# Hand-launched electric survey aeroplane

## Who it is for
Surveyors and farms map fields with a camera that looks straight down. They work alone, far from a runway. We sell the aeroplane ready to fly through specialist dealers, who also stock its spares.

## What it must do
- Carry a camera of up to 300 g and 102 × 60 × 41 mm, lens down.
- Be thrown by one person and land on short grass.
- Fly no faster than 14 m/s at its slowest, fully loaded.
- Stay up for 30 minutes at 60 km/h, fully loaded.
- Take a 4 g pull-up at the full permitted mass.
- Work in dry air up to 40 °C.

## Limits
- Mass with camera and battery: 2.5 kg.
- Span: 1.5 m.
- For the car it comes apart by hand, without tools. No piece is longer than 1 m.
- An owner can replace parts damaged in a landing with hand tools.

## What it must fit
- The battery our customers own: four-cell lithium polymer, 14.8 V, 5 Ah, 138 × 46 × 36 mm, 500 g, XT60 plug.
- Flight controllers of 36 × 36 mm with M3 holes on a 30.5 mm square.

## Volume and cost
- 3,000 a year.
- A middle-priced product. Cost matters, but not at the expense of flight time or repairs.

## Where it is made
We have an assembly hall with a wood shop, a small machine shop, a composites bench, printers and a laser cutter. Regular suppliers do plastics and foam moulding, sheet metal, castings, springs, textiles, electronics and plating.

---

## What a throw and a grass field ask for

I size everything at 2.5 kg, or 24.5 N.

- **Slow flight.** At a lift coefficient of 1.0, 14 m/s needs 0.20 m² of wing. I take 0.286 m², which gives √(2 × 24.5 / (1.225 × 0.286)) = 11.8 m/s. A throw is slower than that, so thrust must make up the rest as soon as the blades have passed the thrower's hand, which they could cut. The flight controller is therefore set to start the motor 0.6 s after its inertial unit has felt the throw begin. A 1 m swing up to 7 m/s takes 0.29 s, and the half metre from hand to propeller another 0.07 s, which leaves 0.24 s to spare. By then the aeroplane has sunk by ½ × 9.81 × 0.31² = 0.47 m at most. It goes on sinking until it flies at 11.8 m/s, at least 4.8 × 2.5 / 15 = 0.8 s later. The whole height lost, and how steeply to throw, have to be worked out before the delay and the throw are tested.
- **Pull-up.** 4 g is 98 N. Each removable wing has 0.124 m² and so carries 43 N, centred about 280 mm outside its root.
- **Top speed.** About 30 m/s at full throttle. This loads the tail and the control surfaces.

## Layout

| Choice | Taken | Alternative, and why it loses |
|---|---|---|
| Propeller | behind the tail | On the nose, 62 mm above the belly line, a 114 mm blade reaches 52 mm below the belly, so it would have to fold too. The 0.1 kg motor, 800 mm further forward, would also push the 0.5 kg battery 160 mm aft, into the camera's place |
| Landing | on belly and a fin under the tail | Wheels add mass and trip in grass |
| Tail | two panels, 38° above level | A tailplane in two halves, 0.026 m² together, and a fin of 0.016 m² need the same total area, but three panels and joints |
| Wing | two panels on joiners | One piece of 1,350 mm breaks the 1 m limit |
| Shell | moulded bead foam | Laminated halves: 6,000 a year is 24 lay-ups every working day |

The rear motor needs weight in front, so the battery goes into the nose. The camera lies near the balance point.

## Foam skin, plywood frame

Foam spreads air loads and cushions landings but can't hold a joiner or a screw. A plywood box does that: two side plates 66 mm apart, a floor and a deck. The side plates run forward as rails beside the battery, and the nose slides over them on to two dowels and four pairs of magnets.

The foam weighs 150 g a litre. A solid wing would be about 1.9 litres, or 280 g, so each wing is hollow between ribs under a glued 3 mm cover. The main room's wall thins from 10 mm at the nose seam to 5 mm behind the camera, to keep the tail light.

## Wings that come off by hand

The main joiner is a 10 × 8 mm carbon tube, 530 mm long. It bends most at the side plate: 43 N × 0.32 m = 13.7 N m. With a section modulus of 58 mm³ that is 236 MPa, about half of what a roll-wrapped tube should stand. A 6 mm rear joiner stops the wing from twisting. An M4 thumb screw, reached through the rear hatch, draws each wing home. It clamps through a carbon tube, because foam would creep.

## Thrust, and where it points

The propeller is 9 × 6 inch at 12,000 rpm. With a thrust coefficient of 0.11 it gives 0.11 × 1.225 × 200² × 0.2286⁴ = 15 N. It takes about 0.30 N m. A 900 rpm/V motor makes 0.0106 N m per ampere, so it draws about 30 A, and the speed controller is rated at 40 A. A full pack at 16.8 V could raise that to 30 × (16.8 / 14.8)² = 39 A, so the flight controller, which reads the current, must hold it to 30 A. Two 4 × 9 × 4 mm ball bearings carry the shaft.

The open propeller clears level ground by only 8 mm. A stiff one that stopped upright would strike once the nose rose about 3.5° on the fin. The blades therefore fold aft on 3 mm pins, 14 mm from the shaft: the speed controller's brake stops them, and the air or the ground lays them back. At 12,000 rpm a 4.3 g blade pulls on its pin with 350 N. That is 18 MPa on average beside the pin's hole, less than a fifth of what the plastic should stand; the peak at the hole's edge has yet to be worked out, with heat and fatigue. The hub still has to be spun faster than that behind a guard, and the thrust measured. Hub and pins add 4 g at the tail, which moves the balance point 4 × 500 / 1750 = 1.1 mm aft.

A level shaft would pass some 24 mm above the balance point and push the nose down with 0.36 N m just after the throw. The firewall therefore leans 3°, and the thrust line passes close to that point.

## Four control surfaces, one linkage

Each surface has a 13 g servo in its own panel. An 11 mm arm drives a 17 mm horn, so 0.18 N m at the servo becomes about 0.27 N m at the hinge, with 0.09 N m steady.

| Surface | Size, throw | Needed at 30 m/s, with a hinge-moment coefficient of 0.35 |
|---|---|---|
| Aileron | 170 × 39 mm, 20° | 0.05 N m |
| Tail flap | 106 × 27 mm, 25° | 0.015 N m |

The hinge is two strips of polyester tape, stuck to each other across a 1.6 mm gap so that no load peels both.

## Camera, battery and balance

The camera slides in from the front between floor and deck, with 2 mm to spare under the studs of the deck's standoffs, and is strapped to the rear former. It moves the balance point forward by about 5 mm. Sliding the battery 20 mm aft brings it back: 20 × 0.5 / 2.05 = 4.9 mm.

## Pieces

| Pieces | Material | Process, and what it asks |
|---|---|---|
| Fuselage halves, nose, hatches, wings, tail panels, control surfaces | EPO bead foam | Bead moulding: 2° draft in most pockets, 2.8 mm trailing edges so that beads fill them |
| Wing covers | EPO sheet, 3 mm | Die-cut; one shape, turned over for the right |
| 14 frame pieces | birch plywood, 3 mm | Laser-cut: flat, with tabs and slots; no tooling |
| Horns; backing plates | PA6-GF30; PA6 | Injection-moulded, 12,000 of each a year |
| Propeller hub and blades | PA6-GF30 | Injection-moulded, bore reamed, pin holes drilled |
| Pushrods | steel C45 | Bent, threaded, zinc-plated |
| Motor mount | aluminium 5052-H32 | Laser-cut, countersunk |
| Collet, drive washer, spinner nut | aluminium 6061-T6 | Turned |
| Power board | FR4 | Etched and soldered |

Servos, motor, electronics, carbon tubes, clevises, magnets, straps and screws are bought.

## Leads and cooling air

The battery's XT60 plug is the isolator and goes in last, under the nose hatch. Two 20 A fuses on the power board, not in the model yet, feed the speed controller, which hangs under the floor behind two 12 mm chin inlets. Its phase leads run along the floor's left edge to the tail. Scoops on the flanks bring the inlets to about 500 mm². The belly slot lets out 1,300 mm².

## Building and servicing

1. Glue the frame, wire it and try it on the bench.
2. Lay it into the right half with the keel, firewall and motor; close with the left half.
3. Glue on the tail panels, each complete with its servo.
4. Build the wings, join their leads by hand, slide them home and tighten the thumb screws.
5. Fit propeller, battery, nose and hatches.

Once its leads are unplugged at the speed controller, so that they can slide aft, the motor comes off with four screws, whose heads clear its bell.

## Against the brief

| Target | Verdict |
|---|---|
| 3,000 a year | Not shown. The processes suit it, but the hours to assemble 12 every working day have to be worked out |
| Camera, battery, flight controller | Met. The camera takes 60 of 66 mm in width and 41 of 43 mm in height; the battery takes 46 of 66 mm between the rails and ends 1 mm short of the solid nose tip; the M3 holes lie on a 30.5 mm square |
| 14 m/s slowest | To be tested; 11.8 m/s worked out |
| 30 minutes | To be tested. At a lift-to-drag ratio of 8 and half the power lost, 102 W from 59 Wh, 80 percent of the pack, gives 35 minutes |
| 4 g | To be tested. The joiner holds on paper, but outside the spar's end the foam alone carries 1.5 N m. Its stress round the hollows there must be worked out first, and the spar lengthened if it is too high |
| 40 °C | To be tested at full throttle |
| 2.5 kg | To be weighed. Estimate 1.75 kg plus camera, 2.05 kg; dense foam could bring it to about 2.3 kg |
| Span 1.5 m | Met, 1,350 mm |
| Apart by hand, 1 m | Met, 880 mm fuselage; with the blades folded aft, whose tips lie 100 mm from pins 859 mm behind the nose tip, about 960 mm |
| Throw and grass landing | To be tested, once the height lost after the throw has been worked out |
| Repair with hand tools | Missed for the tail panels and all servos, which are glued. They must be screwed to glued-in holders, whose places in the thin foam have to be worked out and whose mass at the tail has to be balanced. Met for wings, nose, hatches, propeller and motor, and for the fuselage, which dealers stock as one spare with frame, leads and tail panels fitted; spare wings come with their servos |
| Middle price | Not costed; parts, tooling and labour have to be added up before release |

Two more weak spots stay open. Changing the camera means taking off the nose and the battery; the buyer has to be asked whether that will do. The small tail and the folding hub leave an estimated stability margin of about 7.5 percent of the chord, still to be flown; how much larger tail panels would raise it has to be worked out.

The model that follows doesn't have the power board's fuses or the screwed holders for servos and tail panels. They hold up its release, as do the tests of the motor's delay and of the folding propeller, and nobody throws it under power before the delay works.

design.py (build123d, millimetres) builds the pieces and their assembly, and ends with product, the parts list, where each made piece names the folder of its shop programs. Its other words: bodies: what moves as one, the first standing still; joins: how the copies of a body hold; joints: a tree, each at 0 in the pose drawn; loops: pins that close a linkage; cables: drawn only; order: each copy with the way it comes from, and how far; show: about six seconds of the product at work; flexes: a piece that bends as the hinge; in_place: wound, tied or threaded where it sits; yearly: how many are made in a year; spec: the ratings, loads, sizes and flows of such a product; drives: what moves each axis; tools: tool points with their payload; balances: it walks, flies, swims or balances. Part 1 of 3:

FILE: design.py
"""V-tail foam survey aeroplane with a pusher propeller. In its own coordinates x runs forward from the wing root's leading edge, y to the left, z up."""

import math
from bisect import bisect
from collections import namedtuple
from functools import cache

from build123d import *


# Pod. Rows are x, half width, belly, back, and how full the section is above and below its widest line (2 is an ellipse).
NOSE_X = 284
SEAM_X = 42  # the nose comes off here
TAIL_X = -514  # the firewall stands here
THRUST_Z = 119
THRUST_TILT, FIREWALL_INSET = 3, 1.5  # the firewall leans, so that the thrust passes through the balance point and doesn't push the nose down at the launch
DRIVE_AT = Pos(TAIL_X + FIREWALL_INSET, 0, THRUST_Z) * Rot(0, THRUST_TILT, 0) * Pos(-TAIL_X, 0, -THRUST_Z)
POD = [(TAIL_X, 24, 94, 144, 3.2, 3.2), (-450, 31, 72, 147.5, 2.8, 2.35), (-380, 39, 55, 151.5, 2.8, 2.15), (-300, 48, 39, 154.5, 2.9, 2.15),
       (-220, 55, 25, 156, 2.9, 2.15), (-140, 60.5, 14, 156.5, 2.9, 2.15), (-60, 64, 5.5, 155, 2.9, 2.15), (SEAM_X, 65.5, 0, 149.5, 2.7, 2.15),
       (130, 60.5, 5.5, 140, 2.5, 2.15), (200, 50, 17.5, 123.5, 2.2, 2.15), (252, 33.5, 35, 99, 2.1, 2.1), (NOSE_X, 0, 62, 62, 2, 2)]
FIN = [(-494, 93), (-458, 0), (-420, 0), (-285, 42), (-400, 80)]
FIN_T = 10
SCOOP_AT, SCOOP_SLOPE, SCOOP_LENGTH, SCOOP_WIDTH = (-356, 94), 13, 38, 13  # air inlet on each flank: its throat in x and z
SCOOP_THROAT_Y, SCOOP_LIP_Y = 33, 45
CHIN_AT, CHIN_SLOPE, CHIN_D, CHIN_DEPTH = (205, 12, 15), 35, 12, 30  # two air inlets under the nose, aimed at the speed controller
OUTLET_X, OUTLET = -245, (60, 24)  # the cooling air leaves through the belly, by more than twice the inlets' area
LENS_X, LENS_PORT_R, LENS_PORT_H = -17, (33, 27), 26  # the camera looks down through the belly
DRAFT = 2

# Aerofoils: heights as parts of the thickness, at parts of the chord. Behind the last station the skin runs straight.
EDGE = 2.8  # trailing edge, thick enough for the beads to fill
FRONT_STATIONS = (0.0125, 0.05, 0.1, 0.2)
BACK = [(0.3, 1), (0.4, 0.97), (0.5, 0.885), (0.6, 0.75), (0.75, 0.48)]
WING_NOSE, WING_OVER = 0.3, (0.466, 0.675, 0.82, 0.97)
WING_UNDER = [(0.0125, 0.135), (0.05, 0.025), (0.1, 0), (1, 0)]  # flat bottom
TAIL_SIDE = (0.316, 0.592, 0.78, 0.956)

# Wing and tail panels. Rows are the station along the span, leading edge, trailing edge, rise and thickness.
HALF_SPAN = 675
ROOT_Y, WING_Z, WING_PARTS = 78, 119, 20
WING = [(ROOT_Y, 0, -241, 0, 25), (580, -18, -213, 0, 20), (600, -21, -212, 0.3, 19.5), (616, -28, -210.5, 1.5, 18), (630, -40, -208.5, 3.5, 16),
        (641, -52, -207, 6, 14), (650, -65, -205.5, 8.5, 12), (657, -80, -204, 10.5, 10), (663, -97, -202.5, 12.5, 8), (668, -117, -201, 14.5, 6.3),
        (672, -140, -200, 16, 4.8), (674, -162, -199.5, 17, 3.8), (HALF_SPAN, -184, -199, 17.5, 3.2)]
FAIRING = [(26, 36, -310, -22, 53, 20), (41, 21, -283, -13, 42, 14), (53, 10, -261, -6, 33.5, 8), (62, 4, -249, -2.5, 28.5, 5), (70, 1, -243, -0.5, 25.8, 3.3)]  # the last figure is the trailing edge
TAIL_Z, TAIL_ANGLE, TAIL_ROOT = 108, 38, 50
TAIL = [(TAIL_ROOT, -316, -499, 0, 17.5), (160, -366, -486, 0, 11.5), (172, -372.5, -484.5, 0, 10.6), (182, -381, -483.3, 0, 9.5), (189, -392, -482.5, 0, 8.2),
        (194, -407, -482, 0, 6.8), (199, -429, -481.4, 0, 5.6), (204, -454, -480.8, 0, 4.5), (207, -470, -480.5, 0, 3.8)]
STUB_END = 0.82  # the tail's root stub ends at this part of the chord
WING_AT = Pos(0, 0, WING_Z)
TAIL_SET, TAIL_SET_X = 4, -410  # the tail's leading edge is set down about this station, so that it cruises with its flaps near the middle
TAIL_AT = Pos(TAIL_SET_X, 0, TAIL_Z) * Rot(TAIL_ANGLE, TAIL_SET, 0) * Pos(-TAIL_SET_X, 0, 0)

AILERON_Y, AILERON_CHORD, AILERON_HALF, AILERON_THROW = 504, 39, 85, 20
RUDDER_Y, RUDDER_CHORD, RUDDER_INNER, RUDDER_OUTER, RUDDER_THROW = 110, 27, 59, 47, 25
HINGE_GAP, END_GAP, BEVEL = 1.6, 1, 32  # the tape bends across the gap by 0.7 percent at most
TAPE_W, TAPE_T, TAPE_SEAT, TAPE_SHORT, TAPE_DEPTH = 12.5, 0.05, 0.25, 4, 5
HORN_X, HORN_DROP, HORN_GRIP = -13, 17, 4  # from the hinge line
PLATE_L, PLATE_W, PLATE_T = 13, 11, 2
HORN_BLADE, HORN_EYE, HORN_SCREW_Y, HORN_SCREW_D, HORN_SCREW_L, BOSS_D = 2.2, 1.55, 3.1, 2, 8, 4
HORN_KNEE = 2  # the blade drops from its foot before it reaches forward, so that it passes under the wing with the aileron fully down
ARM_R, ARM_HOLE, ARM_CHAMFER, LINK_L = 11, 1.65, 0.4, 68
ROD_D, ROD_PITCH, ROD_START, ROD_THREAD, ROD_BEND, ROD_STEP, ROD_TOE = 1.6, 0.35, 13, 12, 2, 4.8, 6
CLEVIS_L, CLEVIS_W, CLEVIS_H, CLEVIS_SLOT, CLEVIS_THROAT, PIN_D = 20, 4.8, 4, 2.4, 12, 1.5
KEEPER_X, KEEPER_L, KEEPER_T = 6.5, 4, 0.7

# Micro servo, 13 g: the ears' underside lies on z = 0 and the output turns about z.
SERVO_L, SERVO_W, SERVO_UP, SERVO_DOWN, SERVO_AX = 22.8, 12.2, 6.8, 15.9, 6.1
SERVO_EARS, SERVO_EAR_T, SERVO_HOLES, SERVO_BOSS, SERVO_TOP = 32.3, 2.5, 27.8, 11.6, 10.8
SPLINE_D, SPLINE_TEETH, SPLINE_TOP, ARM_T, ARM_Z = 4.8, 20, 13.8, 1.5, 14.25
SERVO_LEAD_Z = -12
TAIL_SERVO_Z = -3.1  # it stands a little proud of the tail's underside

# Hatches: end, half width and corner radius, behind and in front. Ledges are lines in x and z.
FRONT_HATCH, REAR_HATCH = ((-56, 39.5, 14), (164, 39.5, 20)), ((-203, 45, 8), (-86, 56, 8))
FRONT_LEDGE_Z, NOSE_LEDGE_Z, REAR_LEDGE_Z = 130, 117, 136
FRONT_LEDGE = [(-70, FRONT_LEDGE_Z), (64, FRONT_LEDGE_Z), (145, NOSE_LEDGE_Z), (180, NOSE_LEDGE_Z)]
REAR_LEDGE = [(-215, REAR_LEDGE_Z), (-75, REAR_LEDGE_Z)]
NOSE_OPENING, MIDDLE_OPENING, REAR_OPENING = (62, 147, 30), (-43, 23, 31), (-189, -99, 36)
HATCH_GAP, HATCH_WALL, NOSE_HATCH_WALL, MAGNET_D, MAGNET_T = 0.4, 5, 12, 5, 2  # the nose hatch is handled at every flight
# At one end of the nose hatch and the rear hatch a lip reaches over a notch for a fingertip
NAIL_NOTCH, NAIL_NOTCH_W, LIP_L, LIP_W, LIP_T = [(-1, -10), (9, -10), (22, 0), (22, 6), (-1, 6)], 16, 5, 12, 4.5
GRIPS = {"nose": (FRONT_HATCH[1][0], 1), "rear": (REAR_HATCH[0][0], -1)}  # the hatch's end, and the way that leads off it
FINGER_RECESS = (6, 20, 13)  # depth, width and height under the middle hatch's front edge, open once the nose hatch is off
NOSE_MAGNETS = [(54, 0, FRONT_LEDGE_Z), (155, 0, NOSE_LEDGE_Z)]
MIDDLE_MAGNETS = [(-49.5, 0, FRONT_LEDGE_Z), (30, 0, FRONT_LEDGE_Z)]
REAR_MAGNETS = [(-196, 0, REAR_LEDGE_Z), (-92.5, 0, REAR_LEDGE_Z)]

# Rooms inside the foam, in rows like the pod's
# Behind the camera the wall thins from 10 to 5, which keeps the tail light in the dense foam
ROOM = [(TAIL_X - 2, 19, 102, 136, 2.4, 2.4), (-450, 26, 77.5, 142, 2.8, 2.35), (-380, 34, 60.5, 146.5, 2.8, 2.15), (-300, 43, 44.5, 149.5, 2.9, 2.15),
        (-220, 50, 31, 151, 2.9, 2.15), (-140, 55, 21, 151, 2.9, 2.15), (-60, 58, 13.5, 149, 2.9, 2.15), (0, 58.5, 11, 145, 2.8, 2.15), (SEAM_X + 2, 55.5, 10, 139.5, 2.7, 2.15)]
NOSE_ROOM = [(SEAM_X - 2, 55.5, 10, 139.5, 2.7, 2.15), (130, 50.5, 15.5, 130, 2.5, 2.15), (185, 42, 25, 112, 2.6, 2.4), (215, 33, 36, 96, 3.6, 3.4), (250, 25.5, 47.5, 89.5, 6, 6)]  # a solid tip cushions the battery
CEILING = [(-210, 124), (64, 124), (145, 111), (NOSE_X, 111)]  # under the hatches' ledges
PADS = [((-372, -330), (28, 70), (79, 103)), ((-226, -209), (-13, 13), (142, 160))]  # foam left behind the scoop and under the rear hatch's notch
TAIL_RIB_W, TAIL_RIB_Y, TAIL_RIB_Z = 12, 8, 122  # a rib for each of the tail's spars
SHELF_X, SHELF_Z, SHELF_L, SHELF_T = -268, 112, 30, 5  # it carries the compass, away from magnets, carbon and battery leads
KEYS, KEY_D, KEY_H, KEY_PLAY, KEY_BOSS = [(-412, 143), (-300, 148), (-310, 48), (-75, 14)], 6, 4, 0.1, 14  # they locate the two halves

# Plywood frame
PLY, PLAY, TAB = 3, 0.3, 20
FIREWALL_T = 2 * PLY  # two layers
FRAME_Y = 33  # the side plates' inner faces
FLOOR_Z, FLOOR_X, FLOOR_TABS = 46, (-90, 223), (-62, 0, 70, 145)
DECK_Z, DECK_X, DECK_TABS = 95, (-81, 66), (-60, 10, 54)
RAIL_X, RAIL_Z, RAIL_TIP_Z, RAIL_KNEE_X, RAIL_LEAD = 174, (41, 102), (45, 60), 70, 20  # the tips of rails and floor are tapered, to lead the nose on
FORMER_X, FORMER_INSET, FORMER_TOP, FORMER_WINDOW_Z = SEAM_X - PLY, 5, 125, (22, 120)
FORMER_MAGNETS, FORMER_MAGNET_D = [(side * 47, z) for side in (1, -1) for z in (52, 96)], 8
DOWEL_Y, DOWEL_Z, DOWEL_D, DOWEL_L = 44, 74, 4, 10
REAR_FORMER_X, CAMERA, LENS_HOLE = -75, (102, 60, 41), (64, 48)  # the largest camera; it slides in from the front, lens down, as far as the rear former
BAY = [(FORMER_X, 35), (FORMER_X, 108), (-52, 108), (-65, 139.5), (-79, 139.5), (-85, 121), (-112, 121), (-116, 137), (-162, 137), (-168, 120), (-96, 92), (-84, RAIL_Z[0]), (30, RAIL_Z[0]), (34, 35)]
KEEL_SEAT = [(DRIVE_AT * Pos(TAIL_X, 0, z)).position for z in (140, 99)]  # its rear edge lies on the firewall
KEEL = [(-462, 78), (-462, 143), *((corner.X, corner.Z) for corner in KEEL_SEAT)]
KEEL_TAB, KEEL_TAB_R = 7, 13
WIRE_HOLE_Y, WIRE_HOLE = 14.5, 9  # it keeps the motor's leads off the mount's arms

# Wing joint and spars. Carbon tubes are outside diameter, bore and length
MAIN_X, MAIN_Z, REAR_X, REAR_Z = -72, 130, -154, 128
RIBS_X, RIB_W = (REAR_X, MAIN_X, FORMER_X - PLY), 8  # moulded ribs that carry the frame
MAIN_JOINER, MAIN_SLEEVE, WING_SPAR = (10, 8, 530), (12, 10.1, 210), (10, 8, 180)
REAR_JOINER, REAR_SLEEVE = (6, 4, 335.5), (8, 6.1, 90)
SPAR_Y = MAIN_JOINER[2] / 2 + 0.25  # the spar's inner end stops the joiner
ROOT_RIB_X, ROOT_RIB_INSET = (-172, -52), 3.5
LOCK_X, LOCK_D, LOCK_L, LOCK_TUBE = -124, 4, 45, (6, 4.2, 35)  # the screw clamps through the tube, not through foam
NUT_BARREL, NUT_FLANGE, NUT_T, NUT_H = 5.3, 15, 1.1, 8
PLUG_X, PLUG_W, PLUG_H, PLUG_L, PLUG_KEY = -105, 8, 2.6, 14, (0.7, 5)
TUNNEL, TUNNEL_PLUG_Y = (12, 5), 54  # the aileron's lead is plugged by hand before the wing is home; plug and socket lie in the stub, clear of the wing's load
COVER_T, COVER_R, COVER_LEDGE, COVER_FRONT, COVER_REAR = 3, 5, 3.5, 0.105, 0.74  # under the wing; its edges are parts of the chord
COVER_NOTCH, COVER_END_Y = (-89, 422, 514), 578  # round the servo and its plug: its front edge and its two sides
BAYS_Y, BAY_SKIN, SPAR_WALL = [(85, 168), (172, 262), (266, 357), (361, 452)], 4, 3
LEAD_W, LEAD_X, LEAD_PLUG_Y = 4, -95, 440
TAIL_SPARS_X, TAIL_SPAR, TAIL_SPAR_Y = (-372, -438), (4, 2.5, 130), 18
TAIL_LEAD_X, TAIL_LEAD_Z, TAIL_LEAD_D, TAIL_HOLE_L = -384, -1, 9, 34  # the servo's socket passes this hole
TONGUE_X, TONGUE = (-422, -394), [(-7, -0.6), (0, -6.5), (2, -6.5), (2, 4), (-7, 3.7)]  # from the tail's root; its lower face lies level

# Drive. The outrunner's face is the usual one of its size: M3 in pairs 19 and 25 apart, shaft 4. It is ordered with a short shaft.
MOTOR_D, MOTOR_L, MOTOR_BASE, MOTOR_SHAFT, MOTOR_STUB = 35, 36, 5.5, 4, 12
MOTOR_HOLES = [(45, 12.5), (135, 9.5), (225, 12.5), (315, 9.5)]  # angle and radius
STATOR_D, STATOR_Z, TUBE_D, BEARING_D, BEARING_W, BEARINGS_Z = 28, (10, 24), 12, 9, 4, (0, 24)
MOUNT_T, MOUNT_ARM, MOUNT_R, MOUNT_BORE = 3, 10, 20.7, 9
MOUNT_SCREW_L, M3_CLEAR, COUNTERSINK_D = 10, 3.2, 6.8
MOUNT_NUT, MOUNT_NUT_ROOM = (3, 4, 9, 0.8, 5), 1.5  # tee nuts on the firewall's front: thread, barrel, flange, its thickness, and height
STUD_D, STUD_L, STUD_PITCH, STUD_THREAD, STUD_CHAMFER = 6, 18, 1, 10, 0.8  # collet
CONE_D, CONE_L, SLIT_W, SLIT_L, GRIP_L = (9.4, 7), 10, 0.8, 12, 7  # the slits run past the cone, and the washer bears only on the jaws' free ends
WASHER_D, WASHER_L, WASHER_NECK, WASHER_SET, EDGE_BREAK = 15, 10, (12, 5.5), 2, 0.3
SPINNER_D, SPINNER_L, SPINNER_NECK, SPINNER_TIP, SPINNER_ARC = 14, 16, 3, 1.5, 19
SPINNER_THREAD, SPINNER_DRILL, TOMMY_D, TOMMY_Z = 8.5, 10.5, 2.5, 11.5
PROP_R, PROP_PITCH, PROP_BORE, HUB_W, HUB_L, BLADE_EDGE = 114.3, 152.4, 6.05, 14, 9, 0.9  # 9 x 6 inch; it turns the way that tightens its nut. Its edges are thick enough to fill
BLADE = [(0, 9, 4, 0), (7, 10, 4.2, 18), (15, 12.5, 4, 34), (27, 17, 3.2, 39), (42, 21, 2.7), (60, 21, 2.3), (80, 17, 1.8), (97, 12.5, 1.4), (108, 9, 1.2), (PROP_R, 5.5, 1.1)]  # radius, chord, thickness; angle near the hub
FOLD_AT, FOLD_PIN, FOLD_PLAY, HUB_END = (14, 0.5), (3, 14), 0.25, 4  # the blades fold aft on pins: radius and height in the hub, then the pin's diameter and length
ROOT_W, ROOT_H, ROOT_L, BLADE_START = 5, 7, 10, 21  # a blade's root between the hub's cheeks; the blade proper starts clear of them

# Electrics
BATTERY, BATTERY_X = (138, 46, 36), 180  # the battery slides 20 aft, to balance a camera
BATTERY_PAD = (30, 40, 1.5)
STRAPS_X, STRAP_W, STRAP_T = (118, 208), 20, 1.2
STACK_X, STACK_PITCH, STANDOFF_LOW, STANDOFF_HIGH = 0, 30.5, 6, 11  # flight controller pattern: M3 on a 30.5 square
STANDOFF_STUD, STANDOFF_THREAD = 6, 5
BOARD_X, BOARD_W, BOARD_T, BOARD_R, FRONT_POST = (-43, 64), 60, 1.6, 3, (59, 25.5)  # from the middle of the stack
XT60_X, XT60_PITCH, XT60, XT60_GRIP = 50, 7.2, (16.4, 15.5, 8.1), 14  # the battery's plug lies under the nose hatch
POWER_PADS, FEED_AT = [(28, -22), (35, -22)], (88, -20)  # minus and plus for the speed controller, and its socket under the floor
XH_X, XH_PITCH, XH_SOCKETS_Y, XH, XH_GRIP = -37, 2.5, (23, 11.5, 0, -11.5, -23), (5.75, 9.9, 7), 2.8
HEADER_Y, HEADER_PINS, HEADER_PITCH, HEADER_H = -12, 9, 2.54, 8.5
FC_SIZE, FC_PORTS_Y, FC_PORT_H = 36, (5.5, -5.5), 4
ESC, ESC_FINS, ESC_LEADS_Y, BULLET_PITCH = (68, 25, 9), (56, 1, 3), 4, 7
BULLET_D, BULLET_BODY, BULLET_L, BULLET_SOCKET_L, BULLET_STAGGER = 3.5, 4.6, 14, 12, 21  # staggered, the motor's plugs pass the firewall one after another
TRAY_X = sum(STRAPS_X) / 2  # the speed controller hangs under the floor here
TIE_W, TIE_T, TIE_HEAD, ESC_TIES_X = 2.5, 1, (5, 4.7, 3.6), (TRAY_X - 22, TRAY_X + 22)
LOOM_Y, LOOM, LOOM_TIES_X = 28, (7, 6.5), (35, -83)  # phase and throttle leads pass beside the lens
RECEIVER, RECEIVER_AT = (30, 18, 8), (-65, FC_PORTS_Y[1])
GPS = (28, 28, 9)
POWER_D, PHASE_D, CORE_D, PLUG_TIGHT = 3.4, 3, 1.1, 0.04  # 14 AWG, the motor's own 16 AWG, and 26 AWG
BEND_R = 3 * POWER_D

UP = (Align.CENTER, Align.CENTER, Align.MIN)
DOWN = (Align.CENTER, Align.CENTER, Align.MAX)
CUT = Mode.SUBTRACT


def tan(degrees):
    return math.tan(math.radians(degrees))


def other_side(place):
    """The place of the same piece, or of its mirror image, on the right of the aircraft."""
    plane = Plane(place)
    origin, x_dir, z_dir = ((v.X, -v.Y, v.Z) for v in (plane.origin, plane.x_dir, plane.z_dir))
    return Plane(origin, x_dir, z_dir).location


def both(*places):
    return [p for place in places for p in (place, other_side(place))]


def across(x, y, z):
    """A place whose z axis points to the left."""
    return Pos(x, y, z) * Rot(-90, 0, 0)


def mirrored(left):
    with BuildPart() as right:
        add(left.mirror(Plane.XZ))
    return right.part


def block(x, y, z):
    return Solid.make_box(x[1] - x[0], y[1] - y[0], z[1] - z[0], Plane((x[0], y[0], z[0])))


def prism(side_view, y0, y1):
    """An outline in x and z, drawn out from y0 to y1."""
    return Solid.extrude(Face(Wire.make_polygon([(x, y0, z) for x, z in side_view])), (0, y1 - y0, 0))


# ---------------------------------------------------------------- skin


def nose_tip(rows):
    return NOSE_X if rows[-1][1] else rows[-1][0]


def row_at(rows, x):
    """The row at x, on smooth curves through the given rows; they close round at the nose."""
    runs = [-math.sqrt(nose_tip(rows) - r[0]) for r in rows]
    run = -math.sqrt(nose_tip(rows) - x)
    k = min(max(bisect(runs, run) - 1, 0), len(rows) - 2)
    step = runs[k + 1] - runs[k]
    t = (run - runs[k]) / step

    def slope(j, i):
        spans = [(runs[a + 1] - runs[a], rows[a + 1][i] - rows[a][i]) for a in (j - 1, j) if 0 <= a < len(rows) - 1]
        return sum(rise / length**2 for length, rise in spans) / sum(1 / length for length, _ in spans)

    return [(1 + 2 * t) * (1 - t) ** 2 * rows[k][i] + t * t * (3 - 2 * t) * rows[k + 1][i] + step * t * (1 - t) * ((1 - t) * slope(k, i) - t * slope(k + 1, i)) for i in range(1, 6)]


def oval(rows, x, inset=0, count=32):
    """The section of a pod at x, with y and z as a sketch's two axes."""
    half, low, high, above, below = row_at(rows, x)
    points = []
    for k in range(count):
        s, c = math.sin(2 * math.pi * k / count), -math.cos(2 * math.pi * k / count)
        n = above if c > 0 else below
        r = (abs(s) ** n + abs(c) ** n) ** (-1 / n)
        points.append(((half - inset) * r * s, (low + high) / 2 + ((high - low) / 2 - inset) * r * c))
    return Face(Wire([Edge.make_spline(points, periodic=True, parameters=list(range(count + 1)))]))


def pod_body(rows, count, inset=0):
    first, last = (math.sqrt(max(nose_tip(rows) - r[0], 0.1)) for r in (rows[0], rows[-1]))
    stations = [nose_tip(rows) - (first + (last - first) * k / (count - 1)) ** 2 for k in range(count)]
    return Solid.make_loft([Plane.YZ.offset(x) * oval(rows, x, inset).outer_wire() for x in stations])


def skin_line(front, thick, edge):
    return [*((f, h * thick) for f, h in zip(FRONT_STATIONS, front)), *((f, edge + (thick - edge) * h) for f, h in BACK), (1, edge)]


def foil(y, lead, trail, z, over, nose, under):
    """An aerofoil at station y: one curve round the nose, and a straight run to the trailing edge on each side."""
    spot = lambda f, h: Vector(lead + (trail - lead) * f, y, z + h)
    curve = [*((-math.sqrt(f), spot(f, h)) for f, h in over[-2::-1]), (0, spot(0, nose)), *((math.sqrt(f), spot(f, h)) for f, h in under[:-1])]
    ways = [(spot(*side[-1]) - spot(*side[-2])) * (2 * run / (side[-1][0] - side[-2][0])) for side, run in ((over, curve[0][0]), (under, curve[-1][0]))]
    corners = [spot(*p) for p in (under[-2], under[-1], over[-1], over[-2])]
    return Wire([Edge.make_spline([p for _, p in curve], ways, parameters=[run for run, _ in curve], scale=False), *map(Edge.make_line, corners, corners[1:])])


def wing_foil(y, lead, trail, rise, thick, edge=EDGE):
    return foil(y, lead, trail, rise, skin_line(WING_OVER, thick, edge), WING_NOSE * thick, [(f, h * thick) for f, h in WING_UNDER])


def tail_foil(y, lead, trail, rise, thick, end=1, deep=1):
    *over, (_, edge) = skin_line(TAIL_SIDE, thick / 2, EDGE / 2)
    over.append((end, edge + (over[-1][1] - edge) * (1 - end) / (1 - over[-1][0])))
    return foil(y, lead, trail, rise, over, 0, [(f, -h * deep) for f, h in over])


def straight_row(rows, y):
    """The row at y, in the straight part of a panel."""
    t = (y - rows[0][0]) / (rows[1][0] - rows[0][0])
    return [a + (b - a) * t for a, b in zip(*rows[:2])]


def panel_rows(rows, parts):
    """All sections of a panel: its straight part is cut into parts, about as long as the steps round the tip."""
    return [*(straight_row(rows, rows[0][0] + (rows[1][0] - rows[0][0]) * k / parts) for k in range(parts)), *rows[1:]]


@cache
def pod_skin():
    return pod_body(POD, 24)


@cache
def wing_skin():
    return Solid.make_loft([wing_foil(*row) for row in panel_rows(WING, WING_PARTS)])


@cache
def tail_skin():
    return Solid.make_loft([tail_foil(*row) for row in panel_rows(TAIL, 8)])


@cache
def wing_stub():
    return Solid.make_loft([WING_AT * wing_foil(*row) for row in (*FAIRING, WING[0])])


@cache
def tail_stub():
    """Its back is level and its underside flares, so that it draws sideways."""
    root, lead, trail, _, thick = TAIL[0]
    level = (TAIL_AT * Pos(0, root, 0)).position.Z
    inner = Pos(TAIL_SET_X, 0, level + 0.5) * Rot(0, TAIL_SET * math.cos(math.radians(TAIL_ANGLE)), 0) * Pos(-TAIL_SET_X, 0, 0)
    return Solid.make_loft([inner * tail_foil(3, lead + 24, trail - 8, 0, 0.8 * thick, STUB_END, 5), TAIL_AT * tail_foil(*TAIL[0], STUB_END)])


@cache
def fin():
    with BuildPart() as blade:
        with BuildSketch(Plane.XZ) as outline:
            Polygon(*FIN, align=None)
            fillet(outline.vertices().group_by(Axis.Y)[0], 14)
        extrude(amount=FIN_T / 2, both=True)
        fillet([e for face in blade.faces().filter_by(Axis.Y) for e in face.edges()], 0.4 * FIN_T)
    return blade.part


@cache
def half_skin():
    """The left half of the fuselage behind the seam, as one solid."""
    with BuildPart() as half:
        add(pod_skin())
        add([wing_stub(), tail_stub(), fin()])
        add(block((TAIL_X - 10, SEAM_X), (0, 100), (-10, 200)), mode=Mode.INTERSECT)
        add(DRIVE_AT * block((TAIL_X - 10, TAIL_X), (-10, 100), (0, 200)), mode=CUT)  # the firewall's seat
    return half.part


def blade_rows():
    """Radius, chord, thickness and angle; outside the root the angle follows from the pitch."""
    return [(*row, math.degrees(math.atan2(PROP_PITCH, 2 * math.pi * row[0])))[:4] for row in BLADE]


def blade_edges(chord, angle):
    """Leading and trailing edge of a blade section, across and along the shaft."""
    return [Vector(way * chord / 2, 0, 0).rotate(Axis.Y, -angle) for way in (-1, 1)]


def blade_section(radius, chord, thick, angle):
    lead, trail = (edge + Vector(0, radius, 0) for edge in blade_edges(chord, angle))
    land, belly = (t / math.cos(math.radians(angle)) for t in (BLADE_EDGE, thick - BLADE_EDGE))
    shape = [(0, 0), (0.08, 0.55), (0.3, 1), (0.65, 0.7), (1, 0)]
    sides = [[lead + (trail - lead) * f + Vector(0, 0, way * (land / 2 + share * belly * h)) for f, h in shape] for way, share in ((-1, 0.8), (1, 0.2))]
    curves = [Edge.make_spline(side, parameters=[f for f, _ in shape]) for side in (sides[0], sides[1])]
    return Wire([curves[0], Edge.make_line(sides[0][-1], sides[1][-1]), curves[1], Edge.make_line(sides[1][0], sides[0][0])])


@cache
def blade():
    return Solid.make_loft([blade_section(*row) for row in blade_rows()])


# ---------------------------------------------------------------- control surfaces and their linkages

Control = namedtuple("Control", "hinge servo link length wedge inner outer throw")


def control(rows, station, chord, inner, outer, servo_z, throw, sides):
    """Hinge, servo and pushrod of one surface, in its panel. The hinge lies in the upper skin, parallel to the trailing edge; sides is 2 if both skins slope."""
    _, lead, trail, _, thick = straight_row(rows, station)
    sweep = math.degrees(math.atan2(rows[1][2] - rows[0][2], rows[1][0] - rows[0][0]))
    tilt = math.atan2(BACK[-1][1] * (thick - EDGE) / sides, (1 - BACK[-1][0]) * (lead - trail))
    level = Pos(trail, station, 0) * Rot(0, 0, -sweep) * Pos(chord, 0, 0)
    top = EDGE / sides + chord * math.tan(tilt)
    eye = Vector(HORN_DROP * math.sin(tilt), 0, top - HORN_DROP * math.cos(tilt))
    climb = math.asin((servo_z - ARM_R - eye.Z) / LINK_L)
    return Control(hinge=level * Pos(0, 0, top) * Rot(0, -math.degrees(tilt), 0),
                   servo=level * across(eye.X + LINK_L * math.cos(climb), -ARM_Z - ROD_STEP / 2, servo_z),
                   link=level * Pos(eye) * Rot(0, -math.degrees(climb), 0),
                   length=chord / math.cos(tilt), wedge=sides * math.degrees(tilt), inner=inner, outer=outer, throw=throw)


AILERON = control(WING, AILERON_Y, AILERON_CHORD, AILERON_HALF, AILERON_HALF, SERVO_W / 2, AILERON_THROW, 1)
RUDDER = control(TAIL, RUDDER_Y, RUDDER_CHORD, RUDDER_INNER, RUDDER_OUTER, TAIL_SERVO_Z, RUDDER_THROW, 2)


def tape_length(surface):
    return surface.inner + surface.outer - 2 * TAPE_SHORT


def tape_place(surface):
    return Pos(0, (surface.outer - surface.inner) / 2, -TAPE_SEAT)


def tape_seat(surface):
    half = tape_length(surface) / 2 + 0.5
    return tape_place(surface) * block((-TAPE_W / 2 - 0.3, TAPE_W / 2 + 0.3), (-half, half), (0, 3))


def surface_notch(surface, past=0):
    return surface.hinge * block((-surface.length - 8, HINGE_GAP / 2), (-surface.inner - END_GAP - past, surface.outer + END_GAP), (-20, 2))


def surface_blank(surface):
    """The wedge behind the hinge, with the V relief under its front edge."""
    depth = (EDGE + (surface.length - HINGE_GAP / 2 + tan(BEVEL)) * tan(surface.wedge)) / (1 + tan(BEVEL) * tan(surface.wedge))
    return prism([(-HINGE_GAP / 2, 0), (-surface.length, 0), (-surface.length, -EDGE), (-HINGE_GAP / 2 - (depth - 1) * tan(BEVEL), -depth), (-HINGE_GAP / 2, -1)], -surface.inner, surface.outer)


@cache
def horn_seat():
    """A flat for the horn's foot, and the slot that the backing plate's bosses stand in."""
    with BuildPart() as seat:
        add(block((HORN_X - PLATE_L / 2 - 0.3, 0), (-PLATE_W / 2 - 0.3, PLATE_W / 2 + 0.3), (-12, -HORN_GRIP)))
        with BuildSketch(Plane.XY.offset(-HORN_GRIP)), Locations((HORN_X, 0)):
            SlotCenterToCenter(2 * HORN_SCREW_Y, BOSS_D + 0.3, rotation=90)
        extrude(amount=HORN_GRIP + 1)
    return seat.part


def control_surface(surface):
    with BuildPart() as flap:
        add(surface_blank(surface))
        add([tape_seat(surface), horn_seat()], mode=CUT)
    return flap.part


def make_aileron():
    return control_surface(AILERON)


def make_left_ruddervator():
    return control_surface(RUDDER)


def make_right_ruddervator():
    return mirrored(make_left_ruddervator())


def hinge_tape(surface):
    """One strip lies on top. A second is folded into the V and stuck to the first across the gap, so that no load peels both."""
    gap, half, depth, knee = HINGE_GAP / 2, tape_length(surface) / 2, TAPE_SEAT - TAPE_DEPTH, TAPE_SEAT - 1
    outside = [(gap, depth), (gap, 0), (-gap, 0), (-gap, knee), (-gap - (knee - depth) * tan(BEVEL), depth)]
    inside = [(x - math.copysign(TAPE_T, x), min(z, -TAPE_T)) for x, z in outside]
    with BuildPart() as tape:
        Box(TAPE_W, 2 * half, TAPE_T, align=UP)
        add(prism([*outside, *inside[::-1]], -half, half))
    return tape.part


def make_aileron_tape():
    return hinge_tape(AILERON)


def make_tail_tape():
    return hinge_tape(RUDDER)


def horn_blank():
    """The horn before its holes, in the hinge's coordinates: the eye lies straight under the hinge."""
    foot = -HORN_GRIP - PLATE_T
    with BuildPart() as horn:
        with BuildSketch(Plane.XY.offset(-HORN_GRIP)), Locations((HORN_X, 0)):
            RectangleRounded(PLATE_L, PLATE_W, 1.5)
        extrude(amount=-PLATE_T, taper=1)
        with BuildSketch(Plane.XZ) as side:
            Polygon((HORN_X - 5.5, foot), (-3, -HORN_DROP - 3), (3, -HORN_DROP - 3), (3, -HORN_DROP + 2), (HORN_X + 6, foot - HORN_KNEE), (HORN_X + 6, foot + 1), (HORN_X - 5.5, foot + 1), align=None)
            fillet(side.vertices().group_by(Axis.Y)[0], 2.5)
        extrude(amount=HORN_BLADE / 2, both=True)
    return horn.part


def moulded_horn():
    with BuildPart() as horn:
        add(horn_blank())
        with Locations((HORN_X, 0, -HORN_GRIP)), GridLocations(0, 2 * HORN_SCREW_Y, 1, 2):
            Hole(HORN_SCREW_D / 2 + 0.1, PLATE_T + 1)
    return horn.part


def make_horn():
    with BuildPart() as horn:
        add(moulded_horn())
        with Locations(across(0, 0, -HORN_DROP)):
            Cylinder(HORN_EYE / 2, PLATE_W, mode=CUT)
    return horn.part


def plate_blank():
    with BuildPart() as plate:
        with BuildSketch():
            RectangleRounded(PLATE_L, PLATE_W, 1.5)
        extrude(amount=PLATE_T, taper=DRAFT)
        with BuildSketch(), GridLocations(0, 2 * HORN_SCREW_Y, 1, 2):
            Circle(BOSS_D / 2)
        extrude(amount=0.3 - HORN_GRIP, taper=1)  # the bosses keep the foam from being crushed
    return plate.part


def make_backing_plate():
    with BuildPart() as plate:
        add(plate_blank())
        with GridLocations(0, 2 * HORN_SCREW_Y, 1, 2):
            Hole(0.4 * HORN_SCREW_D, HORN_GRIP + 1)
    return plate.part


def make_clevis():
    """The pin is one with a cheek. A fingernail springs the other cheek off it, and the clevis then turns on the rod to trim the surface."""
    with BuildPart() as fork:
        with BuildSketch(Plane.XZ), Locations(((CLEVIS_L - CLEVIS_H / 2) / 2, 0)):
            Rectangle(CLEVIS_L + CLEVIS_H / 2, CLEVIS_H)
            fillet(vertices().group_by(Axis.X)[0], 0.45 * CLEVIS_H)
        extrude(amount=CLEVIS_W / 2, both=True)
        Box(2 * CLEVIS_THROAT, CLEVIS_SLOT, 2 * CLEVIS_H, mode=CUT)
        with Locations(across(0, 0, 0)):
            Cylinder(PIN_D / 2 + 0.05, CLEVIS_W, align=UP, mode=CUT)
            Cylinder(PIN_D / 2, CLEVIS_W)
        with Locations(Plane.YZ.offset(CLEVIS_L)):
            Hole(ROD_D / 2, CLEVIS_L - CLEVIS_THROAT + 1)
    return fork.part


def make_clevis_keeper():
    """Stretched over the cheeks, it keeps them shut."""
    with BuildPart() as keeper:
        with BuildSketch(Plane.YZ.offset(KEEPER_X)):
            RectangleRounded(CLEVIS_W + 2 * KEEPER_T, CLEVIS_H + 2 * KEEPER_T, KEEPER_T)
            Rectangle(CLEVIS_W - PLUG_TIGHT, CLEVIS_H - PLUG_TIGHT, mode=CUT)
        extrude(amount=KEEPER_L)
    return keeper.part


def make_pushrod():
    """Threaded at the clevis; the Z-bend passes through the servo arm."""
    with BuildPart() as rod:
        with BuildLine():
            FilletPolyline((ROD_START, 0, 0), (LINK_L, 0, 0), (LINK_L, 0, -ROD_STEP), (LINK_L + ROD_TOE, 0, -ROD_STEP), radius=ROD_BEND)
        with BuildSketch(Plane.YZ.offset(ROD_START)):
            Circle(ROD_D / 2)
        sweep()
    return rod.part


# ---------------------------------------------------------------- wings and tail panels


def servo_pocket(surface, lead_x):
    """Room for a servo on its side, for its arm, and for its lead as far as the channel at lead_x."""
    rear, reach = SERVO_AX - SERVO_L, lead_x - surface.servo.position.X
    ear = (SERVO_EARS - SERVO_L) / 2
    with BuildPart() as pocket:
        with BuildSketch(Plane.XZ.offset(SERVO_W / 2)):
            for x0, x1, z0, z1 in ((rear, SERVO_AX, -SERVO_DOWN, SERVO_TOP), (rear - ear, SERVO_AX + ear, 0, SERVO_EAR_T), (-10, 9, SERVO_TOP, ARM_Z + 3), (0, reach + LEAD_W / 2, SERVO_LEAD_Z - 7, SERVO_LEAD_Z + 2.5)):
                with Locations(((x0 + x1) / 2, (z0 + z1) / 2)):
                    Rectangle(x1 - x0 + 0.3, z1 - z0 + 0.3)
        extrude(amount=-SERVO_W - 4, taper=-DRAFT)
    return surface.servo * pocket.part


def groove(x, z, width, y0, y1, floor):
    """A round-topped channel along the span, open downward, for a tube whose axis lies at x and z."""
    r, flare = width / 2, (z - floor) * tan(DRAFT)
    with BuildPart() as channel:
        with BuildSketch(Plane.XZ.offset(-y1)):
            with BuildLine():
                ThreePointArc((x - r, z), (x, z + r), (x + r, z))
                Polyline((x + r, z), (x + r + flare, floor), (x - r - flare, floor), (x - r, z))
            make_face()
        extrude(amount=y1 - y0)
    return channel.part


def chord_x(y, part):
    _, lead, trail, _, _ = straight_row(WING, y)
    return round(lead + (trail - lead) * part, 1)


def cover_corners(root, grow=0):
    notch_x, inner, outer, end = COVER_NOTCH[0] - grow, COVER_NOTCH[1] + grow, COVER_NOTCH[2] - grow, COVER_END_Y + grow
    front, rear = (lambda y: (chord_x(y, COVER_FRONT) + grow, y)), (lambda y: (chord_x(y, COVER_REAR) - grow, y))
    return [front(root), front(end), rear(end), rear(outer), (notch_x, outer), (notch_x, inner), rear(inner), rear(root)]


def bay_roof(y, lead, trail, *_):
    """The upper skin less its wall, in flats, at station y."""
    _, root_lead, root_trail, _, thick = WING[0]
    size = (lead - trail) / (root_lead - root_trail)
    line = [(lead + (trail - lead) * f, y, h * size - BAY_SKIN) for f, h in skin_line(WING_OVER, thick, EDGE)[2:-1]]
    return Wire.make_polygon([*line, (line[-1][0], y, 0), (line[0][0], y, 0)])


def wing_bays():
    """Hollows ahead of the spar and behind it; the first rear one stops at the rear sleeve, and two more lie beyond the spar, round the servo."""
    front, rear = (lambda y: chord_x(y, COVER_FRONT) - COVER_LEDGE), (lambda y: chord_x(y, COVER_REAR) + COVER_LEDGE)
    wall = MAIN_SLEEVE[0] / 2 + SPAR_WALL
    behind_spar = [*BAYS_Y[1:-1], (BAYS_Y[-1][0], COVER_NOTCH[1] - COVER_LEDGE)]
    cells = [*((span, front, lambda y: MAIN_X + wall) for span in BAYS_Y), *((span, lambda y: MAIN_X - wall, rear) for span in behind_spar),
             ((BAYS_Y[0][0] + 6, BAYS_Y[0][1]), lambda y: MAIN_X - wall, lambda y: REAR_X + REAR_SLEEVE[0] / 2 + SPAR_WALL),
             ((BAYS_Y[-1][1] + 4, COVER_NOTCH[2]), front, lambda y: COVER_NOTCH[0] + COVER_LEDGE), ((COVER_NOTCH[2] + COVER_LEDGE, COVER_END_Y - COVER_LEDGE), front, rear)]
    with BuildPart() as bays:
        with BuildSketch(Plane.XY.offset(COVER_T - 1)) as plan:
            for (y0, y1), ahead, behind in cells:
                Polygon((ahead(y0), y0), (ahead(y1), y1), (behind(y1), y1), (behind(y0), y0), align=None)
            fillet(plan.vertices(), 4)
        extrude(amount=WING[0][4], taper=DRAFT)
        add(Solid.make_loft([bay_roof(*row) for row in WING[:2]], ruled=True), mode=Mode.INTERSECT)
    return bays.part


def cover_outline(root, grow=0):
    with BuildSketch() as plan:
        Polygon(*cover_corners(root, grow), align=None)
        fillet(plan.vertices().filter_by(lambda v: v.Y > root + 1), COVER_R)
    return plan.sketch


def make_spar_cover():
    with BuildPart() as cover:
        extrude(cover_outline(ROOT_Y), COVER_T)
    return cover.part


@cache
def wing_pockets():
    """All that is moulded into the wing from below."""
    main, rear, root = MAIN_Z - WING_Z, REAR_Z - WING_Z, ROOT_Y - 3
    lead_end = (AILERON.servo * Pos(0, 0, SERVO_LEAD_Z - 5)).position.Y
    with BuildPart() as pockets:
        extrude(Pos(0, 0, -2) * cover_outline(root, 0.3), COVER_T + 2)
        add(groove(MAIN_X, main, MAIN_SLEEVE[0] + 0.1, root, ROOT_Y + MAIN_SLEEVE[2], 2))
        add(groove(MAIN_X, main, WING_SPAR[0] + 0.1, ROOT_Y + MAIN_SLEEVE[2], SPAR_Y + WING_SPAR[2] + 0.5, 2))
        add(groove(REAR_X, rear, REAR_SLEEVE[0] + 0.1, root, ROOT_Y + REAR_SLEEVE[2], 2))
        add(groove(LOCK_X, main, NUT_FLANGE + 0.6, root, ROOT_Y + 3, 2))
        add(block((PLUG_X - TUNNEL[0] / 2, PLUG_X + TUNNEL[0] / 2), (root, ROOT_Y + 28), (2, main + TUNNEL[1] / 2)))
        with BuildSketch(Plane.XY.offset(-2)):
            Polygon(*((x + way * LEAD_W / 2, y) for way in (1, -1) for x, y in ((PLUG_X, ROOT_Y + 24), (LEAD_X, lead_end))[::way]), align=None)
        extrude(amount=main + 2)
        add([servo_pocket(AILERON, LEAD_X), wing_bays()])
    return [pockets.part, surface_notch(AILERON)]


@cache
def make_left_wing():
    with BuildPart() as wing:
        add(wing_skin())
        add([*wing_pockets(), AILERON.hinge * tape_seat(AILERON)], mode=CUT)
    return wing.part


def make_right_wing():
    return mirrored(make_left_wing())


@cache
def tail_blank():
    with BuildPart() as panel:
        add(tail_skin())
        with BuildSketch(Plane.YZ.offset(TONGUE_X[0])), Locations((TAIL_ROOT, 0)):
            Polygon(*TONGUE, align=None)
        extrude(amount=TONGUE_X[1] - TONGUE_X[0])
    return panel.part


@cache
def tail_pockets():
    """All that is moulded into a tail panel from below."""
    lead_end = (RUDDER.servo * Pos(0, 0, SERVO_LEAD_Z - 5)).position.Y
    with BuildPart() as pockets:
        add(servo_pocket(RUDDER, TAIL_LEAD_X))
        add(groove(TAIL_LEAD_X, TAIL_LEAD_Z + PLUG_W / 2 - 0.5, LEAD_W - 1, TAIL_ROOT - 3, lead_end, -12))
    spars = [groove(x, 0, TAIL_SPAR[0] + 0.1, TAIL_ROOT - 3, TAIL_SPAR_Y + TAIL_SPAR[2], -12) for x in TAIL_SPARS_X]
    return [pockets.part, *spars, surface_notch(RUDDER, 12)]


@cache
def make_left_tail_panel():
    with BuildPart() as panel:
        add(tail_blank())
        add([*tail_pockets(), RUDDER.hinge * tape_seat(RUDDER)], mode=CUT)
    return panel.part


def make_right_tail_panel():
    return mirrored(make_left_tail_panel())


# ---------------------------------------------------------------- fuselage, nose and hatches


@cache
def hatch_recess(hatch, inset=0):
    """The room that a hatch takes, from its ledge up through the skin."""
    ledge = FRONT_LEDGE if hatch == FRONT_HATCH else REAR_LEDGE
    with BuildPart() as recess:
        with BuildSketch(Plane.XY.offset(min(z for _, z in ledge) - 1)) as plan:
            left = [(x + way * inset, half - inset) for way, (x, half, _) in zip((1, -1), hatch)]
            Polygon(*((x, -y) for x, y in left), *left[::-1], align=None)
            for end, (_, _, radius) in zip((0, -1), hatch):
                fillet(plan.vertices().group_by(Axis.X)[end], radius - inset)
        extrude(amount=45, taper=-DRAFT)
        add(prism([*ledge, (ledge[-1][0], 100), (ledge[0][0], 100)], -60, 60), mode=CUT)
    return recess.part


def opening(size, low, high, inset=0, taper=0):
    rear, front, half = size
    with BuildPart() as way:
        with BuildSketch(Plane.XY.offset(low)), Locations(((rear + front) / 2, 0)):
            RectangleRounded(front - rear - 2 * inset, 2 * (half - inset), 6)
        extrude(amount=high - low, taper=taper)
    return way.part


def magnet_pockets(places, way):
    return [Solid.make_cylinder(MAGNET_D / 2 + 0.05, MAGNET_T + 1, Plane(Vector(p) - Vector(0, 0, way), z_dir=(0, 0, way))) for p in places]


def grip_place(name):
    """On the pod's back at a hatch's end; its x axis leads off the hatch."""
    x, off = GRIPS[name]
    return Plane((x, 0, row_at(POD, x)[2]), (off, 0, 0), (0, 0, 1)).location


def nail_notch(name):
    return grip_place(name) * prism(NAIL_NOTCH, -NAIL_NOTCH_W / 2, NAIL_NOTCH_W / 2)


def hatch_lip(name):
    with BuildPart() as lip:
        with BuildSketch(Plane.XY.offset(-LIP_T)):
            RectangleRounded(2 * LIP_L, LIP_W, 2)
        extrude(amount=2 * LIP_T, taper=-DRAFT)
    return grip_place(name) * lip.part


def belly_openings():
    """The camera's port and the outlet of the cooling air."""
    with BuildPart() as openings:
        with Locations((LENS_X, 0, 0)):
            Cone(*LENS_PORT_R, LENS_PORT_H, align=UP)
        with BuildSketch(), Locations((OUTLET_X, 0)):
            SlotOverall(*OUTLET)
        extrude(amount=FLOOR_Z)
    return openings.part


def mount_nut_rooms():
    """They are open to the joint face, so that the firewall comes in with its nuts."""
    pitch = MOUNT_R * math.sqrt(2)
    with BuildPart() as rooms:
        with BuildSketch(Plane.YZ.offset(TAIL_X + MOUNT_NUT_ROOM)), Locations((0, THRUST_Z)), GridLocations(0, pitch, 1, 2):
            SlotCenterToCenter(pitch, MOUNT_NUT[2] + PLAY)
        extrude(amount=-2 * MOUNT_NUT_ROOM)
    return DRIVE_AT * rooms.part


def former_outline(inset):
    with BuildSketch() as outline:
        add(oval(POD, SEAM_X, inset))
        with Locations((0, FORMER_TOP + FORMER_INSET - inset)):
            Rectangle(200, 100, align=(Align.CENTER, Align.MIN), mode=CUT)
    return outline.sketch


def former_recess(x):
    return Solid.extrude(Plane.YZ.offset(x) * former_outline(FORMER_INSET - 0.3).face(), (2 * PLY, 0, 0))


def root_rib_outline(inset):
    """The wing's root section, less a rim of foam; the sketch's axes are x and z."""
    _, lead, trail, _, thick = WING[0]
    line = [(lead + (trail - lead) * f, WING_Z + h - inset) for f, h in skin_line(WING_OVER, thick, EDGE)[2:-1]]
    rear, front = ROOT_RIB_X[0] - ROOT_RIB_INSET + inset, ROOT_RIB_X[1] + ROOT_RIB_INSET - inset
    with BuildSketch() as outline:
        with BuildLine():
            Spline(*line)
            Polyline(line[-1], (line[-1][0], WING_Z + inset), (line[0][0], WING_Z + inset), line[0])
        make_face()
        with Locations(((rear + front) / 2, MAIN_Z)):
            Rectangle(front - rear, 60, mode=Mode.INTERSECT)
        fillet(outline.vertices(), 2.5)
    return outline.sketch


def grown(points, by):
    return Face(Wire.make_polygon(points).offset_2d(by, Kind.INTERSECTION))


def over_ceiling():
    return prism([*CEILING, (CEILING[-1][0], 170), (CEILING[0][0], 170)], -70, 70)


@cache
def half_inside():
    """What the core forms in a fuselage half: the room between its ribs, the seats of frame and keel, the hatch ways and the belly's openings."""
    with BuildPart() as room:
        add(pod_body(ROOM, 14))
        add([over_ceiling(), *(block(*pad) for pad in PADS)], mode=CUT)
        add([block((x - RIB_W / 2, x + RIB_W / 2), (FRAME_Y + PLY - 1, 70), (0, 140)) for x in RIBS_X], mode=CUT)
        add([block((x - TAIL_RIB_W / 2, x + TAIL_RIB_W / 2), (TAIL_RIB_Y, 70), (TAIL_RIB_Z, 160)) for x in TAIL_SPARS_X], mode=CUT)
        add(block((SHELF_X - SHELF_L / 2, SHELF_X + SHELF_L / 2), (-1, 70), (SHELF_Z - SHELF_T, SHELF_Z)), mode=CUT)
        with Locations(*(across(x, 0, z) for x, z in KEYS)):
            Cylinder(KEY_BOSS / 2, 140, mode=CUT)
        for outline, half in ((BAY, FRAME_Y + PLY), (KEEL, PLY / 2)):
            extrude(Plane.XZ * grown(outline, 0.3), half, both=True)
        add([former_recess(FORMER_X), mount_nut_rooms(), belly_openings()])
        add([opening(MIDDLE_OPENING, 100, FRONT_LEDGE_Z + 1), opening(REAR_OPENING, 100, REAR_LEDGE_Z + 1)])
        add([hatch_recess(FRONT_HATCH), hatch_recess(REAR_HATCH), *magnet_pockets(MIDDLE_MAGNETS + REAR_MAGNETS, -1)])
        add(nail_notch("rear"))
    return room.part


@cache
def scoop():
    """A ramp that sinks into the flank and ends in a throat to the room."""
    place = Plane.XZ.offset(-SCOOP_LIP_Y - 5).location * Pos(*SCOOP_AT) * Rot(0, 0, -SCOOP_SLOPE)
    depth = SCOOP_LIP_Y + 5 - SCOOP_THROAT_Y
    with BuildPart() as inlet:
        with BuildSketch(), Locations((SCOOP_LENGTH / 2 - 9, 0)):
            SlotOverall(SCOOP_LENGTH + 1, SCOOP_WIDTH + 1)
        extrude(amount=depth + 3, taper=DRAFT)
        add(prism([(0, depth), (SCOOP_LENGTH - 8, 5), (SCOOP_LENGTH - 8, 30), (-20, 30), (-20, depth)], -10, 10), mode=CUT)
        with BuildSketch():
            SlotOverall(17, SCOOP_WIDTH - 2)
        extrude(amount=depth + 9, taper=DRAFT)
    return place * inlet.part


@cache
def half_outside():
    """What the cavity forms in a fuselage half: the stub's recess and its holes, the tail's socket and the scoop."""
    reach, inner = ROOT_Y - FRAME_Y, FRAME_Y + 1
    with BuildPart() as stub:
        extrude(Plane.XZ.offset(2 * PLY - ROOT_Y) * root_rib_outline(ROOT_RIB_INSET - 0.3), -2 * PLY - 2)
        for x, z, d in ((MAIN_X, MAIN_Z, MAIN_JOINER[0] + 1), (REAR_X, REAR_Z, REAR_JOINER[0] + 1), (LOCK_X, MAIN_Z, LOCK_TUBE[0] + 0.1)):
            with Locations(across(x, inner, z)):
                Cylinder(d / 2, reach, align=UP)
        with Locations(across(PLUG_X, inner, MAIN_Z)):
            Box(*TUNNEL, reach, align=UP)
    socket = TAIL_AT * Solid.extrude(Plane.YZ.offset(TONGUE_X[0] - 0.2) * Pos(TAIL_ROOT, 0) * grown(TONGUE, 0.1), (TONGUE_X[1] - TONGUE_X[0] + 0.4, 0, 0))
    return [stub.part, socket, scoop()]


def tail_holes():
    """Place and diameter of the holes for a tail panel's spars and servo lead; each looks out along the panel."""
    return [(TAIL_AT * across(x, TAIL_ROOT, z), d) for x, z, d in (*((x, 0, TAIL_SPAR[0] + 0.1) for x in TAIL_SPARS_X), (TAIL_LEAD_X, TAIL_LEAD_Z, TAIL_LEAD_D))]


def keys(play=0):
    """Conical keys that stand out of the right half's joint face, or their sockets in the left."""
    return [across(x, -1, z) * Solid.make_cone(KEY_D / 2 + play, KEY_D / 2 - 0.6 + play, KEY_H + 1 + 3 * play) for x, z in KEYS]

@cache
def fuselage_half():
    with BuildPart() as half:
        add(half_skin())
        add(half_inside(), mode=CUT)
        add(half_outside(), mode=CUT)
        for place, d in tail_holes():
            with Locations(place * Pos(0, 0, 1)):
                Cylinder(d / 2, TAIL_HOLE_L + 1, align=DOWN, mode=CUT)
    return half.part


@cache
def make_left_fuselage_half():
    with BuildPart() as half:
        add(fuselage_half())
        add(keys(KEY_PLAY), mode=CUT)
    return half.part


@cache
def make_right_fuselage_half():
    with BuildPart() as half:
        add(fuselage_half().mirror(Plane.XZ))
        add(keys())
    return half.part


@cache
def nose_skin():
    return pod_skin() & block((SEAM_X, NOSE_X + 1), (-80, 80), (-10, 170))


@cache
def nose_inside():
    return pod_body(NOSE_ROOM, 14) - over_ceiling() + former_recess(SEAM_X - PLY)


@cache
def nose_hatchway():
    return hatch_recess(FRONT_HATCH) + [opening(NOSE_OPENING, 80, FRONT_LEDGE_Z + 1), nail_notch("nose"), *magnet_pockets(NOSE_MAGNETS, -1)]


def chin_inlets():
    """Their places, a little outside the skin; each looks out, forward and down."""
    return both(Pos(*CHIN_AT) * Rot(0, 90 + CHIN_SLOPE, 0) * Pos(0, 0, CHIN_D / 4))


@cache
def make_nose():
    with BuildPart() as nose:
        add(nose_skin())
        add(nose_inside(), mode=CUT)
        add(nose_hatchway(), mode=CUT)
        with Locations(*chin_inlets()):
            Cylinder(CHIN_D / 2, CHIN_DEPTH, align=DOWN, mode=CUT)
    return nose.part


@cache
def hatch_room(name):
    """A hatch before the skin shapes its back: its outline, its grip, its hollow underside and its magnet pockets."""
    seam = HATCH_GAP / 2
    hatch, ends, magnets, way, wall = {
        "nose": (FRONT_HATCH, (SEAM_X + seam, NOSE_X), NOSE_MAGNETS, NOSE_OPENING, NOSE_HATCH_WALL),
        "middle": (FRONT_HATCH, (TAIL_X, SEAM_X - seam), MIDDLE_MAGNETS, MIDDLE_OPENING, HATCH_WALL),
        "rear": (REAR_HATCH, (TAIL_X, SEAM_X), REAR_MAGNETS, REAR_OPENING, HATCH_WALL),
    }[name]
    hollows = [*magnet_pockets(magnets, 1), opening(way, NOSE_LEDGE_Z - 2, 160, -1, DRAFT) & pod_body(POD[2:-2], 14, wall)]
    with BuildPart() as room:
        add(hatch_recess(hatch, HATCH_GAP))
        add(block(ends, (-60, 60), (100, 200)), mode=Mode.INTERSECT)
        if name in GRIPS:
            add(hatch_lip(name))
        else:
            with Locations((SEAM_X, 0, FRONT_LEDGE_Z)):
                Box(*FINGER_RECESS, align=(Align.MAX, Align.CENTER, Align.MIN), mode=CUT)
        add(hollows, mode=CUT)
    return room.part


@cache
def back_skin():
    """The pod with both wing fairings, which the rear hatch is cut from."""
    return pod_skin() + [wing_stub(), wing_stub().mirror(Plane.XZ)]


def hatch_lid(name):
    with BuildPart() as lid:
        add(back_skin() if name == "rear" else pod_skin())
        add(hatch_room(name), mode=Mode.INTERSECT)
    return lid.part


def make_nose_hatch():
    return hatch_lid("nose")


def make_middle_hatch():
    return hatch_lid("middle")


def make_rear_hatch():
    return hatch_lid("rear")


# ---------------------------------------------------------------- plywood, each piece flat on z = 0


def plywood(outline):
    with BuildPart() as sheet:
        extrude(outline, PLY, dir=(0, 0, 1))
    return sheet.part


def make_side_plate():
    (low, high), (tip_low, tip_high) = RAIL_Z, RAIL_TIP_Z
    with BuildSketch() as side:
        Polygon(*BAY, align=None)
        Polygon((FORMER_X - 1, low), (RAIL_X - RAIL_LEAD, low), (RAIL_X, tip_low), (RAIL_X, tip_high), (RAIL_KNEE_X, high), (FORMER_X - 1, high), align=None)
        fillet(side.vertices().filter_by(lambda v: abs(v.X - FORMER_X) > 1), 3)
        with Locations(*((x, FLOOR_Z + PLY / 2) for x in FLOOR_TABS), *((x, DECK_Z + PLY / 2) for x in DECK_TABS)):
            Rectangle(TAB + PLAY, PLY + PLAY, mode=CUT)
        for x, z, d in ((MAIN_X, MAIN_Z, MAIN_JOINER[0]), (REAR_X, REAR_Z, REAR_JOINER[0]), (LOCK_X, MAIN_Z, LOCK_D)):
            with Locations((x, z)):
                Circle((d + PLAY) / 2, mode=CUT)
        for x, z, length, height in ((-86, 109, 40, 12), (-44, 72, 44, 34), (7, 72, 46, 34), (70, 70, 40, 28)):  # lightening
            with Locations((x, z)):
                RectangleRounded(length, height, 4.5, mode=CUT)
    return plywood(side.sketch)


def make_floor():
    rear, front = FLOOR_X
    tongue = BATTERY[1] / 2 + 2  # the front strap lies in notches of it
    tip, ear = RAIL_X + PLAY, FRAME_Y + PLY + PLAY / 2  # the ears cover the rails' tips
    left = [(rear, FRAME_Y), (tip, FRAME_Y), (tip, ear), (tip + PLY, ear), (tip + RAIL_LEAD, tongue), (front, tongue)]
    with BuildSketch() as floor:
        Polygon(*((x, -y) for x, y in left), *left[::-1], align=None)
        fillet(floor.vertices().filter_by(lambda v: abs(v.X - tip) > 1), 1.5)
        with Locations(*((x, 0) for x in FLOOR_TABS)):
            Rectangle(TAB, 2 * (FRAME_Y + PLY))
        with Locations(*((x, 0) for x in STRAPS_X)), GridLocations(0, BATTERY[1] + STRAP_T, 1, 2):
            Rectangle(STRAP_W + 2, PLY, mode=CUT)
        for ties, y, width in ((ESC_TIES_X, 0, ESC[1]), (LOOM_TIES_X, LOOM_Y, LOOM[0])):
            with Locations(*((x, y) for x in ties)), GridLocations(0, width + TIE_T, 1, 2):
                Rectangle(TIE_W + 1, PLY, mode=CUT)
        with Locations((REAR_FORMER_X + PLY / 2, 0)):
            Rectangle(PLY + PLAY, TAB + PLAY, mode=CUT)
        with Locations((LENS_X, 0)):
            SlotOverall(*LENS_HOLE, mode=CUT)
        with Locations((48, 0)):
            RectangleRounded(40, 34, 8, mode=CUT)  # lightening
    return plywood(floor.sketch)


def make_deck():
    rear, front = DECK_X
    with BuildSketch() as deck:
        with Locations(((rear + front) / 2, 0)):
            RectangleRounded(front - rear, 2 * FRAME_Y, 1)
        with Locations(*((x, 0) for x in DECK_TABS)):
            Rectangle(TAB, 2 * (FRAME_Y + PLY))
        with Locations((REAR_FORMER_X + PLY / 2, 0)):
            Rectangle(PLY + PLAY, TAB + PLAY, mode=CUT)
        with Locations(*((STACK_X + x, y) for x, y in board_posts())):
            Circle(M3_CLEAR / 2, mode=CUT)
        for x, length in ((-35, 26), (0, 20), (37, 32)):  # lightening; the camera's trigger lead comes up through the rear one
            with Locations((STACK_X + x, 0)):
                RectangleRounded(length, 50, 5, mode=CUT)
    return plywood(deck.sketch)
